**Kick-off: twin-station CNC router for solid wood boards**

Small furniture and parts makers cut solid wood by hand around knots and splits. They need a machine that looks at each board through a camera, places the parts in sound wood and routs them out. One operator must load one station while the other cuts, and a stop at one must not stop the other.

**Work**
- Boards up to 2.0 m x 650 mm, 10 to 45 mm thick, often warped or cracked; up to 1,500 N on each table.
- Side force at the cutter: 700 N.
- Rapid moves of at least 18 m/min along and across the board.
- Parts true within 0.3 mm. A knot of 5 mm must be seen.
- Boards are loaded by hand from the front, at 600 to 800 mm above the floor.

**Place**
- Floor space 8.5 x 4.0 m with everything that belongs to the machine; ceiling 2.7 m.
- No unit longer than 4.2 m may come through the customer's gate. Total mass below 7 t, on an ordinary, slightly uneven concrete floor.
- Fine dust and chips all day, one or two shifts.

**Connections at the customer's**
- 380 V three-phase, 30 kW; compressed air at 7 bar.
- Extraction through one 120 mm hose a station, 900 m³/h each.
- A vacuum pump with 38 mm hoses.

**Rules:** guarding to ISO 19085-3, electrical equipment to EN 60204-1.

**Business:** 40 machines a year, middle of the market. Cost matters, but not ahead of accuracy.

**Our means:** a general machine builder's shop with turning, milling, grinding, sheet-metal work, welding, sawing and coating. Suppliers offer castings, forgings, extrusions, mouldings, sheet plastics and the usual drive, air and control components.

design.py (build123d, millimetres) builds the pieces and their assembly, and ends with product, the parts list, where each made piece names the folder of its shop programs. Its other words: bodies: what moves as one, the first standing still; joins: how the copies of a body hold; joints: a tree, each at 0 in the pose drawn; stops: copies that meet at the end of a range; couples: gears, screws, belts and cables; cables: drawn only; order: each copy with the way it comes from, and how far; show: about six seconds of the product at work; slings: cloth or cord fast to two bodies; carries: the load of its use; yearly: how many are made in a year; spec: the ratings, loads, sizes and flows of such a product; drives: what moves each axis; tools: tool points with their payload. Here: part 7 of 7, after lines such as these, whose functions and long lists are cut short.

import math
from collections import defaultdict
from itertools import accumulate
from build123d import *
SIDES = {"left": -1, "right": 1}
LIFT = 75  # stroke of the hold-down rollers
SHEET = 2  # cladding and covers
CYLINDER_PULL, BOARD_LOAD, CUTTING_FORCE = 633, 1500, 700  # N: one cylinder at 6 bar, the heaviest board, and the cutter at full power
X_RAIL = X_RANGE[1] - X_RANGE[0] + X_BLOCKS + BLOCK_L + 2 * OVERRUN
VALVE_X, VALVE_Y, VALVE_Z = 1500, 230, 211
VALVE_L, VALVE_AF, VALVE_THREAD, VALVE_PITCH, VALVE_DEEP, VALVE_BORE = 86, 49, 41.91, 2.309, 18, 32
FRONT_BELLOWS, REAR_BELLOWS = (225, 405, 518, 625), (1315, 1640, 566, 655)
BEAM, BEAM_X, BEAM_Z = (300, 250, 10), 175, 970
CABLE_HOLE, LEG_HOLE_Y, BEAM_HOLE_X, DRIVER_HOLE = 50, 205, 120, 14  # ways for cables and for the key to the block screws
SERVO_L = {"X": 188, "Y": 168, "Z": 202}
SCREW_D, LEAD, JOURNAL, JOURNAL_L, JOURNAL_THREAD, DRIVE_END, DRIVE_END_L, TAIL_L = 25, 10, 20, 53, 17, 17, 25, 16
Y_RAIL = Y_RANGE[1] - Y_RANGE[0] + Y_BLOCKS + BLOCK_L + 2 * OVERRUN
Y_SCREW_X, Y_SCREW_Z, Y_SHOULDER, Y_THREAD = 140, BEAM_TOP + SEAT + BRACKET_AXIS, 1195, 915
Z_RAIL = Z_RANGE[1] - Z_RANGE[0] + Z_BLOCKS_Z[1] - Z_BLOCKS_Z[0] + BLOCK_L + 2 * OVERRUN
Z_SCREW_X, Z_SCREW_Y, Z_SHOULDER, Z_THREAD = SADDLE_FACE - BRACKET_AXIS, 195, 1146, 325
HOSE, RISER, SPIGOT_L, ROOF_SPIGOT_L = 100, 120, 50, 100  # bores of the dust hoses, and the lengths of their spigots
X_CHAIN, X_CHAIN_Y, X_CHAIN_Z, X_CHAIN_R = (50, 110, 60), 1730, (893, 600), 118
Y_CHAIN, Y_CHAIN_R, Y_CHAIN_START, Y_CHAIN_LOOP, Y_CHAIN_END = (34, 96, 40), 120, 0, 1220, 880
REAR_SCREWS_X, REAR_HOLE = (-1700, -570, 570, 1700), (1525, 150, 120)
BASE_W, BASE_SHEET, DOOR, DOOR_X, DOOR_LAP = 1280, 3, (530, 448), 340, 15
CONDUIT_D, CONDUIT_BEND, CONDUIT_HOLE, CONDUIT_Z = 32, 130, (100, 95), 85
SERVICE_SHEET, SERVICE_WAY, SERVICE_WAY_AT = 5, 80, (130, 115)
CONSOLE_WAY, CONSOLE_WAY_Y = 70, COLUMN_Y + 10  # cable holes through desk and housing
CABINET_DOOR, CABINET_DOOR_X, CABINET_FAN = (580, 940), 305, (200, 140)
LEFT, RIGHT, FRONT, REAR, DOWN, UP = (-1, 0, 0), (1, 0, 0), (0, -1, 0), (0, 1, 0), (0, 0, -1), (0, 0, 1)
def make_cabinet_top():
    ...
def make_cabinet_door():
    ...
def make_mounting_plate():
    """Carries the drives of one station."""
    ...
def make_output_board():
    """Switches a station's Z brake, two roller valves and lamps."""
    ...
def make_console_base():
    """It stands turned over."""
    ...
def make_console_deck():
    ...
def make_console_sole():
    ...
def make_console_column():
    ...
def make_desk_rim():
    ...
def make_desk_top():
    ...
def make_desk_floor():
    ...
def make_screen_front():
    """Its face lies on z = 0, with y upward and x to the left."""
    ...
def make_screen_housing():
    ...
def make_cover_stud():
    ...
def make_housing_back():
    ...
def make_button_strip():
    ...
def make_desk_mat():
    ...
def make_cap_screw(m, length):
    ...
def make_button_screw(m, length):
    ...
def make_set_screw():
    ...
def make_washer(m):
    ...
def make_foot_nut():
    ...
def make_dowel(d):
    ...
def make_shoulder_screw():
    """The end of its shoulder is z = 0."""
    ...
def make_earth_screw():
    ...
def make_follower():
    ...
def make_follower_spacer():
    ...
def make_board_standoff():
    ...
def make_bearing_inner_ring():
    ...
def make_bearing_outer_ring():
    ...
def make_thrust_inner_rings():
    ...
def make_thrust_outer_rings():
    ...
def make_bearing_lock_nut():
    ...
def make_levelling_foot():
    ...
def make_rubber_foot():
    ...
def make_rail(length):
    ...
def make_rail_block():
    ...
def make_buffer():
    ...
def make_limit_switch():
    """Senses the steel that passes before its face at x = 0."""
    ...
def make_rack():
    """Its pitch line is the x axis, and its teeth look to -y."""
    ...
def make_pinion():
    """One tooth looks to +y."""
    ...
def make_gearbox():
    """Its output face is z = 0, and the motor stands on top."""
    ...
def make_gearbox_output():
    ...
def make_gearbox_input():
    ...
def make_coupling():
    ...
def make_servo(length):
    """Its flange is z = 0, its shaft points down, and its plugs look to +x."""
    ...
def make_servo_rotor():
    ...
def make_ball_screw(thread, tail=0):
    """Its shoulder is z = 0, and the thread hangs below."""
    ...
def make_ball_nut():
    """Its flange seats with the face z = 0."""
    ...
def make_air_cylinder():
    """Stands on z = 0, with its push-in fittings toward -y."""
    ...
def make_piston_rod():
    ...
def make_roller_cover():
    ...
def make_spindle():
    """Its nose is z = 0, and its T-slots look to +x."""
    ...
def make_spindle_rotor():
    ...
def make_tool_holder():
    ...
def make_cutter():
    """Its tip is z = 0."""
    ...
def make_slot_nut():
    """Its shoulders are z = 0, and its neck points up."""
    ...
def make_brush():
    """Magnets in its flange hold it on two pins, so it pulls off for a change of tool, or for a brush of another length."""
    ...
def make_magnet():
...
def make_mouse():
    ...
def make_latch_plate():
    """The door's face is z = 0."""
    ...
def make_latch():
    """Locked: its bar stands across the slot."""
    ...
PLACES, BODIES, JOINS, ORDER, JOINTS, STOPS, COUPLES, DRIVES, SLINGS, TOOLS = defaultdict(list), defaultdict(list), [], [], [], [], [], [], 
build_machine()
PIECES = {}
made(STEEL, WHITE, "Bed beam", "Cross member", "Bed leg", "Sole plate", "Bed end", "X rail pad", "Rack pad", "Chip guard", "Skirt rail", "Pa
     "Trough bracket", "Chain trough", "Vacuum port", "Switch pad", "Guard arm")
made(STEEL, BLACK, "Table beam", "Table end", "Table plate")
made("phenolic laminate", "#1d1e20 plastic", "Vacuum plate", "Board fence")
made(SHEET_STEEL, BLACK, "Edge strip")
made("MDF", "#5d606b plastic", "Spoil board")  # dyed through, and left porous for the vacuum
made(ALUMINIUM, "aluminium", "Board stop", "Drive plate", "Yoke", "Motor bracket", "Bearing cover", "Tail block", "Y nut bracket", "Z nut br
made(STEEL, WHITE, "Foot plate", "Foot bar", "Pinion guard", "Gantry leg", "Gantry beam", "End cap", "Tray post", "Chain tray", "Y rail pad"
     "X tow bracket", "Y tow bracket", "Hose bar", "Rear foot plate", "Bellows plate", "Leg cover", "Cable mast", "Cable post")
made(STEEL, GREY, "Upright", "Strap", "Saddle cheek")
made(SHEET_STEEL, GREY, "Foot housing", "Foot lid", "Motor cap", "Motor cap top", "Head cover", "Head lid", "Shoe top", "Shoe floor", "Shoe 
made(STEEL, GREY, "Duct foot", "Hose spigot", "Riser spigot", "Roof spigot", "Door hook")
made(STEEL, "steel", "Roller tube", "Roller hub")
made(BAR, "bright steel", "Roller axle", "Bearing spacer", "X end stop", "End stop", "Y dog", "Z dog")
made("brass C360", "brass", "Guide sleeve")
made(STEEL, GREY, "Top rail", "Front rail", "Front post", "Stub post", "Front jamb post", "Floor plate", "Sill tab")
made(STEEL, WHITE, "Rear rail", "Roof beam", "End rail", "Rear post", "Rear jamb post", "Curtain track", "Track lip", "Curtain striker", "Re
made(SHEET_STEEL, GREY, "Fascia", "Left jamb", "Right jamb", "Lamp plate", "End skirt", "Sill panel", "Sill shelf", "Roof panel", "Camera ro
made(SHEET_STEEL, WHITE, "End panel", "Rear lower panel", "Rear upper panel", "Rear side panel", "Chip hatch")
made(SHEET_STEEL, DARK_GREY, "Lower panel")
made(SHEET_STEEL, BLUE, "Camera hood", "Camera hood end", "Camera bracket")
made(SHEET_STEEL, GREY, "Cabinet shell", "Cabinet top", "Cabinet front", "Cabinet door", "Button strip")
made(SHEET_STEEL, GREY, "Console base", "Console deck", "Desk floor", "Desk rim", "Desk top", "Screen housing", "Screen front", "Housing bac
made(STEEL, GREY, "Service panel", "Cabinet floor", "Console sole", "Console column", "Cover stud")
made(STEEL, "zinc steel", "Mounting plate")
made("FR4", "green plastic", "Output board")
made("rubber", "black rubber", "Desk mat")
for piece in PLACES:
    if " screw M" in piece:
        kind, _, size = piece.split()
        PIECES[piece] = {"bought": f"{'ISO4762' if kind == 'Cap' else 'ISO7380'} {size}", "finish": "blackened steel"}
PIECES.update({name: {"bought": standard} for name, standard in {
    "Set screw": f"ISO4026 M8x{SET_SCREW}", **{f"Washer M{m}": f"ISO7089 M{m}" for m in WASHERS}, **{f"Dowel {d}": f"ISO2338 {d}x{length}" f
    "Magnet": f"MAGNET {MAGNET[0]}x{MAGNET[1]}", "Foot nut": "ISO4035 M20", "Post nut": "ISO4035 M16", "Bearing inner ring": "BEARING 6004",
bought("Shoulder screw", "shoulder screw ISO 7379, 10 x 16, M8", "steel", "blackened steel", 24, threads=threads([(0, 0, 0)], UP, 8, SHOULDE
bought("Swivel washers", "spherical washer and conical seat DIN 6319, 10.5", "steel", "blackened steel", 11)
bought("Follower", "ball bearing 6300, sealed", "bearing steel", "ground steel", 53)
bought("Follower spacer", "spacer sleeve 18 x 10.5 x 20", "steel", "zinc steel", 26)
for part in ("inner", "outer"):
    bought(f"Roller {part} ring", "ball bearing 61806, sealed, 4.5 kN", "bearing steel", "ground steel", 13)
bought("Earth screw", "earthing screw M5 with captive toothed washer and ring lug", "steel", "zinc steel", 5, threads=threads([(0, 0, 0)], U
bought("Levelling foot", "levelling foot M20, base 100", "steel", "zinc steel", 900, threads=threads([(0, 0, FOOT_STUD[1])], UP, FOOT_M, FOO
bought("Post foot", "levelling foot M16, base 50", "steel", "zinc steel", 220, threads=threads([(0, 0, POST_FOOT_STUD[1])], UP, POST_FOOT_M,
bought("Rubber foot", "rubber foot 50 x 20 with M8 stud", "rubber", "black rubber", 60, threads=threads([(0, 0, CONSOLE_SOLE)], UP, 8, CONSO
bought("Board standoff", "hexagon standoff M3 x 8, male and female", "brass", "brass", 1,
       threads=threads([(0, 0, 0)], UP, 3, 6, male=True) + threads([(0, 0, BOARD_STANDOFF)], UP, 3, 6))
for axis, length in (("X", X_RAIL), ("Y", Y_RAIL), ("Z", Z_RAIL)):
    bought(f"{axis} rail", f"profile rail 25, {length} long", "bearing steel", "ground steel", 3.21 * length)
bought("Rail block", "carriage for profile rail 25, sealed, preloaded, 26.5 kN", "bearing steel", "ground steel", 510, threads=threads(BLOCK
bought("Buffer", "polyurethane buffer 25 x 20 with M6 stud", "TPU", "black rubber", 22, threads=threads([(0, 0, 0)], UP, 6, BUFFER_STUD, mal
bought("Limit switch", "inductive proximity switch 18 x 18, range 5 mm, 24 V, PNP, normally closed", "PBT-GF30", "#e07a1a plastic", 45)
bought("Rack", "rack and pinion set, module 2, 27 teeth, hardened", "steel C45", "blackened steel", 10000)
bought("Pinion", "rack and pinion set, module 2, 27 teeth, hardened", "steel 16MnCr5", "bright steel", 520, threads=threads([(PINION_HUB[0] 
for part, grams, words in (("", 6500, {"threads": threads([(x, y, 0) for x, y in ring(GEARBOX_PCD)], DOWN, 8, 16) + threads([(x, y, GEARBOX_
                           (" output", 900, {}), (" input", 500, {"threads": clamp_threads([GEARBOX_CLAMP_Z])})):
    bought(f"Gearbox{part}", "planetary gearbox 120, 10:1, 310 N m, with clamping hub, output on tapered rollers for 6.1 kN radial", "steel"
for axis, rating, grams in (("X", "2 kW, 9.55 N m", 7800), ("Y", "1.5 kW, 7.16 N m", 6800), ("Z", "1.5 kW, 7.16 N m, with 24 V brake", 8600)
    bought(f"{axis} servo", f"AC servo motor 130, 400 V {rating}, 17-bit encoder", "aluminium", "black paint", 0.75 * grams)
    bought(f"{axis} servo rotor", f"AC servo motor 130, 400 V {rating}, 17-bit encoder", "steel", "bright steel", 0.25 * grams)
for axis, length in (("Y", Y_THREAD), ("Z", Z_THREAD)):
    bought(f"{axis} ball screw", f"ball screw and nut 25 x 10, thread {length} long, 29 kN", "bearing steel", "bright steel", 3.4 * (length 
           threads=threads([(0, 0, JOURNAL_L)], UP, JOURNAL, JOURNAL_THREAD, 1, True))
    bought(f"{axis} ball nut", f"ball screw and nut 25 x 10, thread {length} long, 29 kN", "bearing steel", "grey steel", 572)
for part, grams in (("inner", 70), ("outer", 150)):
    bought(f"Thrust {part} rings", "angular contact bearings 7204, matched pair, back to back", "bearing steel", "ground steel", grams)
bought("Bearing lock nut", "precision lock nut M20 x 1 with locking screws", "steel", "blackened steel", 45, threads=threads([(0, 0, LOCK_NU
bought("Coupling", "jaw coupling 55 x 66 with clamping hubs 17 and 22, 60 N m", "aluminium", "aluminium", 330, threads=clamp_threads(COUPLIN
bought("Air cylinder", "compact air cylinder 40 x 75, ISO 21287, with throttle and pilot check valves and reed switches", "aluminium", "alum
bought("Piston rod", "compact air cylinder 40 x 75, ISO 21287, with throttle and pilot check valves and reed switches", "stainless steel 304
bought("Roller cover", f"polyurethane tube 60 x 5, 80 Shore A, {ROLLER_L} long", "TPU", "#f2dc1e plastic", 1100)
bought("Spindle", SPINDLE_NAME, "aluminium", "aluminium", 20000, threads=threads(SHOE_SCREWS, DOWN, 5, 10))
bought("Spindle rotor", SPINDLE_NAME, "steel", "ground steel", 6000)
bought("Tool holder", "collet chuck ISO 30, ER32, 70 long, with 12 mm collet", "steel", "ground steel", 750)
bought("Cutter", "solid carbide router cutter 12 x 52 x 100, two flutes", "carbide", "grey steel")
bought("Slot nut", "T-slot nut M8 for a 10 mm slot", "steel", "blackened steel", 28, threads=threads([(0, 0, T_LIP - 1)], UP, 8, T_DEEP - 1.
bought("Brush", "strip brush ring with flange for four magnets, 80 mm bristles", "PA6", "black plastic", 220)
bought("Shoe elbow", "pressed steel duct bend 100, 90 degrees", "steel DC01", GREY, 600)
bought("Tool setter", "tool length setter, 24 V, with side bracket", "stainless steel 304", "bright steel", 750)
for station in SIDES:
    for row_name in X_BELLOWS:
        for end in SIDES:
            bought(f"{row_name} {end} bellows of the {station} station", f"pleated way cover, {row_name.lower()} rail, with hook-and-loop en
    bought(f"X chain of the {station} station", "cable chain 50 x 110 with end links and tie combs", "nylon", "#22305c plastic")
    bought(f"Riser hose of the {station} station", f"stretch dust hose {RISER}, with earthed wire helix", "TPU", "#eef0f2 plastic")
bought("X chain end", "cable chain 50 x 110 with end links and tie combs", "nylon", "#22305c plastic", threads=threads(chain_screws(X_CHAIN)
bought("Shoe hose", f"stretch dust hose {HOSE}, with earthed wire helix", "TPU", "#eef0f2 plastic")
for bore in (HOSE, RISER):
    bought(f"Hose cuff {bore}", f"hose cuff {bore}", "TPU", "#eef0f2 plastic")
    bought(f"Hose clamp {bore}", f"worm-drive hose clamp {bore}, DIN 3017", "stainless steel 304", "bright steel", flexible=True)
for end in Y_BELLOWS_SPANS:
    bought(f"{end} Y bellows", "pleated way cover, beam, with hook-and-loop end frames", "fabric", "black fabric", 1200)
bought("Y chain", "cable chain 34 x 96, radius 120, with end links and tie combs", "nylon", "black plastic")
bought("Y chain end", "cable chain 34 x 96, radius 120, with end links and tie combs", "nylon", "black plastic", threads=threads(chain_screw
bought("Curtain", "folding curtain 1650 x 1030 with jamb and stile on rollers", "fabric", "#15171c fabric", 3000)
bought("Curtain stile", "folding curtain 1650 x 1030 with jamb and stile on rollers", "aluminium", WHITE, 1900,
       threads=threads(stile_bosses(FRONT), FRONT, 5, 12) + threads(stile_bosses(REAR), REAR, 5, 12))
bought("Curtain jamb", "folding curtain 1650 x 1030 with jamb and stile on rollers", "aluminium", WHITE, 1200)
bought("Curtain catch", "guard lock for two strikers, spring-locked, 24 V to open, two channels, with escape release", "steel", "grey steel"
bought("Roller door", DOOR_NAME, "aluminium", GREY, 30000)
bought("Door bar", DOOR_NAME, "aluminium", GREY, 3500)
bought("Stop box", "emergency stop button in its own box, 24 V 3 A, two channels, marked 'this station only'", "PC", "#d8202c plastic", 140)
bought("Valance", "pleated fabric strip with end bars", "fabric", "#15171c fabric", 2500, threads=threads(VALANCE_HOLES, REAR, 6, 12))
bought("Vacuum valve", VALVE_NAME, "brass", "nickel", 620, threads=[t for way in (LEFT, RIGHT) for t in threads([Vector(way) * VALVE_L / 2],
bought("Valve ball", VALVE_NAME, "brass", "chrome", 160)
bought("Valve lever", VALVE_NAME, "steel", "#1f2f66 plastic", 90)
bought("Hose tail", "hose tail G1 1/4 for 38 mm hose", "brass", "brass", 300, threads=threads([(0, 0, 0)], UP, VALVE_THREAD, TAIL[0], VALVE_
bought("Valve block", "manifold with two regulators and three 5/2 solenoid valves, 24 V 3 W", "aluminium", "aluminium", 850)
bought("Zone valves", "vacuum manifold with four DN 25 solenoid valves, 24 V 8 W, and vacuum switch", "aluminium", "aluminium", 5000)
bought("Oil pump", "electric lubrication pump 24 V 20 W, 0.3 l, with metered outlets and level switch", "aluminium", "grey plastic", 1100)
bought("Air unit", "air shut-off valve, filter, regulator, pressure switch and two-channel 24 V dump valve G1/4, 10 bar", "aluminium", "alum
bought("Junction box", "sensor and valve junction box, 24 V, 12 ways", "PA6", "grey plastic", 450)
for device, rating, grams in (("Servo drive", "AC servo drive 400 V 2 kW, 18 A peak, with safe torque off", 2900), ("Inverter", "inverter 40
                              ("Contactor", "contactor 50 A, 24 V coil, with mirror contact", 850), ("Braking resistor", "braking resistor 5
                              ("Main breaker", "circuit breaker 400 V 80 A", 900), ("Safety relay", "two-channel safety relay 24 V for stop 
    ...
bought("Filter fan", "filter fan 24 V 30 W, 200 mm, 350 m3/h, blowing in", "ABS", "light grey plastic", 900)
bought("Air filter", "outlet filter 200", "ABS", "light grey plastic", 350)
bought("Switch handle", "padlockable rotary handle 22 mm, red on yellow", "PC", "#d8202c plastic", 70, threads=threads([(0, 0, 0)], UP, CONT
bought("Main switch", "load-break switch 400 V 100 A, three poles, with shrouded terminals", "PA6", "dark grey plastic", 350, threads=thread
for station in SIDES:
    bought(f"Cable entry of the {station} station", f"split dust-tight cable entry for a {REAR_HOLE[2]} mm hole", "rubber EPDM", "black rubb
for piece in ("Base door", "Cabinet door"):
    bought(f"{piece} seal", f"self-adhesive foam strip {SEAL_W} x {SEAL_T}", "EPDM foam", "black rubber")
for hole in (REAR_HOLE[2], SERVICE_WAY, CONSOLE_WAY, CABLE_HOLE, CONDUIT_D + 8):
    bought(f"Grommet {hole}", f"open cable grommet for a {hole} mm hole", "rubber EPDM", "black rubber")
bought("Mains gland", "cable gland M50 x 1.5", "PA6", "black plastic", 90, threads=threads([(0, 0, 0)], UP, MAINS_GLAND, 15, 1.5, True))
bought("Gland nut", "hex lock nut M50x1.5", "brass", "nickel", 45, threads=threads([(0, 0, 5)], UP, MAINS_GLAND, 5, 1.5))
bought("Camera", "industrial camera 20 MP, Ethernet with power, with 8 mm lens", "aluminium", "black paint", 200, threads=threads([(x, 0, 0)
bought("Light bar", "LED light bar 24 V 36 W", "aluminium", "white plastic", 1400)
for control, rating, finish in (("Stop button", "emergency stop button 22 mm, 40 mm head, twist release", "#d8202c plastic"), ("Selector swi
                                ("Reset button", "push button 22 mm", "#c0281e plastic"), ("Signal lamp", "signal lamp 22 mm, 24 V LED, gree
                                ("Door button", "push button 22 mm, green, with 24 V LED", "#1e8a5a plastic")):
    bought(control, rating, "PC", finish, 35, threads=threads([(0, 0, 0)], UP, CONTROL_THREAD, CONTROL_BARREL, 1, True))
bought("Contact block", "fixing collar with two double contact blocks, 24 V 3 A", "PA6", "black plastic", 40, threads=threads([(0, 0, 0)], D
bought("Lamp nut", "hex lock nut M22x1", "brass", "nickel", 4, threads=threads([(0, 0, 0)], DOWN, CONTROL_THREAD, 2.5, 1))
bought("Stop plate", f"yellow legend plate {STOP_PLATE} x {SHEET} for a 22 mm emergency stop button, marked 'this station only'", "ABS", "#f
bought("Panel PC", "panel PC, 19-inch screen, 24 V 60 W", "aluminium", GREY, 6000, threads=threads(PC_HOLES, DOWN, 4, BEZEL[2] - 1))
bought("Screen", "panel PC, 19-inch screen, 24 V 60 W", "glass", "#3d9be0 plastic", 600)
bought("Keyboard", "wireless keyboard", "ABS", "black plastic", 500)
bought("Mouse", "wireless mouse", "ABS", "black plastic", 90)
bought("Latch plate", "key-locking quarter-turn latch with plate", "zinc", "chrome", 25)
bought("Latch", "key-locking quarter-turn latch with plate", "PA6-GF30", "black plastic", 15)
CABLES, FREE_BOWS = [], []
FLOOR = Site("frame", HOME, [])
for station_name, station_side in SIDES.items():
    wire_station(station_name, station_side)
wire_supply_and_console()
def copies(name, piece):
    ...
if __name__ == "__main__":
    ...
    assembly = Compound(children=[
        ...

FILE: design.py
        *copies("Cabinet top", make_cabinet_top()),  # Cabinet top
        *copies("Mounting plate", make_mounting_plate()),  # Mounting plate
        *copies("Output board", make_output_board()),  # Output board
        *copies("Cabinet door", make_cabinet_door()),  # Cabinet door
        *copies("Base door seal", make_door_seal(DOOR)),  # Base door seal
        *copies("Cabinet door seal", make_door_seal(CABINET_DOOR)),  # Cabinet door seal
        *copies("Cable entry of the left station", make_cable_entry(-1)),  # Cable entry of the left station
        *copies("Cable entry of the right station", make_cable_entry(1)),  # Cable entry of the right station
        *copies("Console sole", make_console_sole()),  # Console sole
        *copies("Console column", make_console_column()),  # Console column
        *copies("Console base", make_console_base()),  # Console base
        *copies("Console deck", make_console_deck()),  # Console deck
        *copies("Desk floor", make_desk_floor()),  # Desk floor
        *copies("Desk rim", make_desk_rim()),  # Desk rim
        *copies("Desk top", make_desk_top()),  # Desk top
        *copies("Screen housing", make_screen_housing()),  # Screen housing
        *copies("Screen front", make_screen_front()),  # Screen front
        *copies("Cover stud", make_cover_stud()),  # Cover stud
        *copies("Button strip", make_button_strip()),  # Button strip
        *copies("Housing back", make_housing_back()),  # Housing back
        *copies("Desk mat", make_desk_mat()),  # Desk mat
        *copies("Earth screw", make_earth_screw()),  # Earth screw
        *copies("Levelling foot", make_levelling_foot()),  # Levelling foot
        *copies("Foot nut", make_foot_nut()),  # Foot nut
        *copies("Tool setter", make_tool_setter()),  # Tool setter
        *copies("X rail", make_rail(X_RAIL)),  # X rail
        *copies("Dowel 5", make_dowel(5)),  # Dowel 5
        *copies("Dowel 8", make_dowel(8)),  # Dowel 8
        *copies("Rail block", make_rail_block()),  # Rail block
        *copies("Buffer", make_buffer()),  # Buffer
        *copies("Limit switch", make_limit_switch()),  # Limit switch
        *copies("Rack", make_rack()),  # Rack
        *copies("Grommet 50", make_grommet(CABLE_HOLE, BEAM[2])),  # Grommet 50
        *copies("Air cylinder", make_air_cylinder()),  # Air cylinder
        *copies("Piston rod", make_piston_rod()),  # Piston rod
        *copies("Gearbox", make_gearbox()),  # Gearbox
        *copies("Gearbox output", make_gearbox_output()),  # Gearbox output
        *copies("Gearbox input", make_gearbox_input()),  # Gearbox input
        *copies("Pinion", make_pinion()),  # Pinion
        *copies("Set screw", make_set_screw()),  # Set screw
        *copies("X servo", make_servo(SERVO_L["X"])),  # X servo
        *copies("X servo rotor", make_servo_rotor()),  # X servo rotor
        *copies("Washer M10", make_washer(10)),  # Washer M10
        *copies("Roller cover", make_roller_cover()),  # Roller cover
        *copies("Bearing inner ring", make_bearing_inner_ring()),  # Bearing inner ring
        *copies("Bearing outer ring", make_bearing_outer_ring()),  # Bearing outer ring
        *copies("Shoulder screw", make_shoulder_screw()),  # Shoulder screw
        *copies("Follower spacer", make_follower_spacer()),  # Follower spacer
        *copies("Follower", make_follower()),  # Follower
        *copies("Valve block", make_valve_block()),  # Valve block
        *copies("Oil pump", make_oil_pump()),  # Oil pump
        *copies("Junction box", make_junction_box()),  # Junction box
        *copies("Y rail", make_rail(Y_RAIL)),  # Y rail
        *copies("Y ball screw", make_ball_screw(Y_THREAD, TAIL_L)),  # Y ball screw
        *copies("Y ball nut", make_ball_nut()),  # Y ball nut
        *copies("Thrust inner rings", make_thrust_inner_rings()),  # Thrust inner rings
        *copies("Thrust outer rings", make_thrust_outer_rings()),  # Thrust outer rings
        *copies("Bearing lock nut", make_bearing_lock_nut()),  # Bearing lock nut
        *copies("Coupling", make_coupling()),  # Coupling
        *copies("Y servo", make_servo(SERVO_L["Y"])),  # Y servo
        *copies("Y servo rotor", make_servo_rotor()),  # Y servo rotor
        *copies("Z rail", make_rail(Z_RAIL)),  # Z rail
        *copies("Spindle", make_spindle()),  # Spindle
        *copies("Spindle rotor", make_spindle_rotor()),  # Spindle rotor
        *copies("Slot nut", make_slot_nut()),  # Slot nut
        *copies("Shoe elbow", make_shoe_elbow()),  # Shoe elbow
        *copies("Hose cuff 100", make_hose_cuff(HOSE)),  # Hose cuff 100
        *copies("Hose clamp 100", make_hose_clamp(HOSE)),  # Hose clamp 100
        *copies("Brush", make_brush()),  # Brush
        *copies("Magnet", make_magnet()),  # Magnet
        *copies("Tool holder", make_tool_holder()),  # Tool holder
        *copies("Cutter", make_cutter()),  # Cutter
        *copies("Z ball screw", make_ball_screw(Z_THREAD)),  # Z ball screw
        *copies("Z ball nut", make_ball_nut()),  # Z ball nut
        *copies("Z servo", make_servo(SERVO_L["Z"])),  # Z servo
        *copies("Z servo rotor", make_servo_rotor()),  # Z servo rotor
        *copies("Front Y bellows", make_y_bellows("Front")),  # Front Y bellows
        *copies("Rear Y bellows", make_y_bellows("Rear")),  # Rear Y bellows
        *copies("Y chain", make_y_chain()),  # Y chain
        *copies("Y chain end", make_chain_end(Y_CHAIN)),  # Y chain end
        *copies("Hose cuff 120", make_hose_cuff(RISER)),  # Hose cuff 120
        *copies("Hose clamp 120", make_hose_clamp(RISER)),  # Hose clamp 120
        *copies("Shoe hose", make_shoe_hose()),  # Shoe hose
        *copies("Washer M16", make_washer(16)),  # Washer M16
        *copies("X chain of the left station", make_x_chain("left")),  # X chain of the left station
        *copies("X chain end", make_chain_end(X_CHAIN)),  # X chain end
        *copies("Front left bellows of the left station", make_x_bellows(FRONT_BELLOWS, "left", "left")),  # Front left bellows of the left station
        *copies("Front right bellows of the left station", make_x_bellows(FRONT_BELLOWS, "left", "right")),  # Front right bellows of the left station
        *copies("Rear left bellows of the left station", make_x_bellows(REAR_BELLOWS, "left", "left")),  # Rear left bellows of the left station
        *copies("Rear right bellows of the left station", make_x_bellows(REAR_BELLOWS, "left", "right")),  # Rear right bellows of the left station
        *copies("Vacuum valve", make_vacuum_valve()),  # Vacuum valve
        *copies("Valve ball", make_valve_ball()),  # Valve ball
        *copies("Hose tail", make_hose_tail()),  # Hose tail
        *copies("X chain of the right station", make_x_chain("right")),  # X chain of the right station
        *copies("Front left bellows of the right station", make_x_bellows(FRONT_BELLOWS, "right", "left")),  # Front left bellows of the right station
        *copies("Front right bellows of the right station", make_x_bellows(FRONT_BELLOWS, "right", "right")),  # Front right bellows of the right station
        *copies("Rear left bellows of the right station", make_x_bellows(REAR_BELLOWS, "right", "left")),  # Rear left bellows of the right station
        *copies("Rear right bellows of the right station", make_x_bellows(REAR_BELLOWS, "right", "right")),  # Rear right bellows of the right station
        *copies("Curtain jamb", make_curtain_jamb()),  # Curtain jamb
        *copies("Curtain", make_curtain()),  # Curtain
        *copies("Curtain stile", make_curtain_stile()),  # Curtain stile
        *copies("Curtain catch", make_curtain_catch()),  # Curtain catch
        *copies("Valance", make_valance()),  # Valance
        *copies("Grommet 120", make_grommet(REAR_HOLE[2], SHEET)),  # Grommet 120
        *copies("Light bar", make_light_bar()),  # Light bar
        *copies("Camera", make_camera()),  # Camera
        *copies("Signal lamp", make_signal_lamp()),  # Signal lamp
        *copies("Lamp nut", make_lamp_nut()),  # Lamp nut
        *copies("Riser hose of the left station", make_riser_hose("left")),  # Riser hose of the left station
        *copies("Valve lever", make_valve_lever()),  # Valve lever
        *copies("Riser hose of the right station", make_riser_hose("right")),  # Riser hose of the right station
        *copies("Grommet 80", make_grommet(SERVICE_WAY, SERVICE_SHEET)),  # Grommet 80
        *copies("Air unit", make_air_unit()),  # Air unit
        *copies("Latch plate", make_latch_plate()),  # Latch plate
        *copies("Latch", make_latch()),  # Latch
        *copies("Rubber foot", make_rubber_foot()),  # Rubber foot
        *copies("Servo drive", make_device("Servo drive")),  # Servo drive
        *copies("Inverter", make_device("Inverter")),  # Inverter
        *copies("Contactor", make_device("Contactor")),  # Contactor
        *copies("Braking resistor", make_device("Braking resistor")),  # Braking resistor
        *copies("Servo breaker", make_device("Servo breaker")),  # Servo breaker
        *copies("Inverter breaker", make_device("Inverter breaker")),  # Inverter breaker
        *copies("Safety relay", make_device("Safety relay")),  # Safety relay
        *copies("Standstill monitor", make_device("Standstill monitor")),  # Standstill monitor
        *copies("Earth bar", make_device("Earth bar")),  # Earth bar
        *copies("Door driver", make_device("Door driver")),  # Door driver
        *copies("Power supply", make_device("Power supply")),  # Power supply
        *copies("Motion controller", make_device("Motion controller")),  # Motion controller
        *copies("Board standoff", make_board_standoff()),  # Board standoff
        *copies("Main breaker", make_device("Main breaker")),  # Main breaker
        *copies("Supply breaker", make_device("Supply breaker")),  # Supply breaker
        *copies("Filter fan", make_filter_fan(50)),  # Filter fan
        *copies("Air filter", make_filter_fan(15)),  # Air filter
        *copies("Mains gland", make_mains_gland()),  # Mains gland
        *copies("Gland nut", make_gland_nut()),  # Gland nut
        *copies("Switch handle", make_switch_handle()),  # Switch handle
        *copies("Main switch", make_main_switch()),  # Main switch
        *copies("Grommet 40", make_grommet(CONDUIT_D + 8, SHEET)),  # Grommet 40
        *copies("Grommet 70", make_grommet(CONSOLE_WAY, 2 * SHEET)),  # Grommet 70
        *copies("Panel PC", make_panel_pc()),  # Panel PC
        *copies("Screen", make_screen()),  # Screen
        *copies("Stop button", make_stop_button()),  # Stop button
        *copies("Stop plate", make_stop_plate()),  # Stop plate
        *copies("Contact block", make_contact_block()),  # Contact block
        *copies("Selector switch", make_selector_switch()),  # Selector switch
        *copies("Reset button", make_reset_button()),  # Reset button
        *copies("Keyboard", make_keyboard()),  # Keyboard
        *copies("Mouse", make_mouse()),  # Mouse
        *copies("Button screw M5x12", make_button_screw(5, 12)),  # Button screw M5x12
        *copies("Button screw M6x10", make_button_screw(6, 10)),  # Button screw M6x10
        *copies("Button screw M5x16", make_button_screw(5, 16)),  # Button screw M5x16
        *copies("Button screw M8x16", make_button_screw(8, 16)),  # Button screw M8x16
        *copies("Button screw M10x16", make_button_screw(10, 16)),  # Button screw M10x16
        *copies("Button screw M10x20", make_button_screw(10, 20)),  # Button screw M10x20
        *copies("Cap screw M3x6", make_cap_screw(3, 6)),  # Cap screw M3x6
        *copies("Cap screw M4x6", make_cap_screw(4, 6)),  # Cap screw M4x6
        *copies("Cap screw M4x8", make_cap_screw(4, 8)),  # Cap screw M4x8
        *copies("Cap screw M4x25", make_cap_screw(4, 25)),  # Cap screw M4x25
        *copies("Cap screw M5x10", make_cap_screw(5, 10)),  # Cap screw M5x10
        *copies("Cap screw M5x12", make_cap_screw(5, 12)),  # Cap screw M5x12
        *copies("Cap screw M5x20", make_cap_screw(5, 20)),  # Cap screw M5x20
        *copies("Cap screw M5x120", make_cap_screw(5, 120)),  # Cap screw M5x120
        *copies("Cap screw M6x16", make_cap_screw(6, 16)),  # Cap screw M6x16
        *copies("Cap screw M6x20", make_cap_screw(6, 20)),  # Cap screw M6x20
        *copies("Cap screw M6x25", make_cap_screw(6, 25)),  # Cap screw M6x25
        *copies("Cap screw M6x30", make_cap_screw(6, 30)),  # Cap screw M6x30
        *copies("Cap screw M8x25", make_cap_screw(8, 25)),  # Cap screw M8x25
        *copies("Cap screw M8x40", make_cap_screw(8, 40)),  # Cap screw M8x40
        *copies("Cap screw M8x45", make_cap_screw(8, 45)),  # Cap screw M8x45
        *copies("Cap screw M8x50", make_cap_screw(8, 50)),  # Cap screw M8x50
        *copies("Cap screw M8x70", make_cap_screw(8, 70)),  # Cap screw M8x70
        *copies("Cap screw M10x45", make_cap_screw(10, 45)),  # Cap screw M10x45
        *copies("Cap screw M16x30", make_cap_screw(16, 30)),  # Cap screw M16x30
    ])

product = {
    "name": "Twin-station vision nesting router for solid wood boards",
    "yearly": 40,

    "pieces": PIECES,
    "bodies": {"frame": [], **{body: names for body, names in BODIES.items() if body != "frame"}},
    "joins": JOINS,
    "joints": JOINTS,
    "stops": STOPS,
    "couples": COUPLES,
    "drives": DRIVES,
    "tools": TOOLS,
    "slings": SLINGS,
    # 380 V three-phase, 76 A with every drive at its rating: mains cable 5 x 25 mm2 through the gland to the 100 A main switch, which is worked from outside,
    #   and on in 25 mm2 to the 80 A main breaker. Its earth core goes to the earth bars, and from them to the cabinet, its doors, and each bed, gantry and enclosure;
    #   motors are earthed by their cables. Each station, 37 A in 10 mm2: contactor 50 A, then a 32 A breaker for the inverter (25 A, 4 x 6 mm2) and a 16 A breaker
    #   for three servo drives (4 A each from the mains, 4 x 2.5 mm2).
    #   X, Y and Z motor: its servo drive (18 A peak), by a shielded 4 x 2.5 mm2 power cable and an encoder cable; X through the X chain, rear leg and beam,
    #   Y through the X chain, Z through both chains. Spindle, 18 A: the inverter, by a shielded 4 x 4 mm2 cable through both chains; the braking resistor takes its energy.
    # 24 V, 40 A, behind a 6 A breaker, 38 A with everything on: controller (1 A), panel PC (2.5 A), two cabinet fans (1.3 A each), and for each station
    #   safety relay with monitor, contactor coil, locks and dump valve (1.5 A), door driver (7.5 A), zone valves (1.3 A), oil pump (0.8 A), spindle fan (0.5 A),
    #   release valve (0.13 A) and output board (4.3 A, fused at 6.3 A).
    #   Output board: Z brake (1 A, through the safety relay, then a pair in the Z power cable), two roller valves (0.13 A each, cores of the multicore), light bars (3 A) and two lamps.
    #   Door driver: fed in 2.5 mm2, it runs the door's motor up or down at the controller's word, and lifts its brake, by a 4 x 2.5 mm2 cable. The safety relay
    #   enables it while the station stands, and stops it at a stop button or the door's safety edge; edge, lock and end switches come in by the door's multicore.
    #   Controller: X switches, tool setter, zone valves and the pressure and vacuum switches by their own cables; Y switches, reed switches, oil pump and release valve through
    #   the gantry's junction box; Z switches and the spindle's fan, tool sensors, release button and thermal switch through the saddle's. Drives, inverters, cameras and
    #   panel PC hang on its network, which also powers the cameras. The console's small red button only clears its alarms.
    #   The controller keeps each station's feed to what the pressing rollers hold, by the torque that the inverter reports.
    # Guards: a station's drives and air run only while its roller door and curtains are shut and locked. The green button on its jamb asks for the door, and resets
    #   that station's relay alone. The locks open only when the standstill monitor finds the spindle at rest, and the drives are in safe torque off.
    # Stop: a station's buttons, outside on its right jamb and inside behind both, go to its own safety relay alone, in two channels. Those on console and cabinet
    #   have four contacts, two for each relay, and the cable between the relays carries only their circuits. At once a relay has drives and inverter brake, and dumps the air;
    #   check valves hold the rollers where they are. After 0.3 s its contacts close the Z brake and put the servo drives in safe torque off; after 3 s, when the
    #   resistor has taken the spindle's 6 kJ, the inverter follows and the contactor drops.
    # Air, 7 bar: air unit, X chain, valve block. From there 8 mm tubes take 6 bar to both ports of the four cylinders, and through the Y chain
    #   4 bar to the spindle's seal and, by a valve of its own, 7 bar to its tool release. For a change of tool by hand, the relay lets air on again at a standstill
    #   while the console's selector stands at set-up; the rollers' valves stay dead.
    "cables": CABLES,
    "order": ORDER,
    "show": [{"move": {"left lift 1": LIFT, "left lift 2": LIFT, "right lift 1": LIFT, "right lift 2": LIFT}, "seconds": 0.4},
             {"move": {"left X": -1150, "left Y": -420, "right X": 600, "right Y": 150}, "seconds": 1.2},
             {"move": {"left lift 1": 0, "left lift 2": 0, "right lift 1": 0, "right lift 2": 0}, "seconds": 0.4},
             {"move": {"left Z": -69, "right Z": -69, "left spindle": 1440, "right spindle": 1440}, "seconds": 0.6},
             {"move": {"left X": -100, "right X": -450, "left spindle": 4320, "right spindle": 4320}, "seconds": 1.3, "steady": True},
             {"move": {"left Y": 150, "right Y": -420, "left spindle": 6480, "right spindle": 6480}, "seconds": 0.9, "steady": True},
             {"move": {"left Z": 0, "right Z": 0, "left spindle": 7200, "right spindle": 7200}, "seconds": 0.5},
             {"move": {"left X": 0, "left Y": 0, "right X": 0, "right Y": 0}, "seconds": 0.8}],
    "carries": [{"on": [f"Spoil board-{k}"], "newtons": BOARD_LOAD} for k in (1, 2)],
    "spec": {"grams": 5500000, "volts": 380, "watts": 30000,
             "loads": [{"on": f"Cutter-{k}", "newtons": CUTTING_FORCE, "way": list(way)} for k, way in ((1, RIGHT), (2, REAR))],
             "flows": [{"of": "air", "bar": 0.8, "in": [side * VALVE_X - VALVE_L, VALVE_Y, VALVE_Z], "out": [side * VALVE_X + VALVE_L, VALVE_Y, VALVE_Z],
                        "open": {f"{name} valve": 0}, "shut": {f"{name} valve": -90}, "bore": VALVE_BORE - 2} for name, side in SIDES.items()]},
}
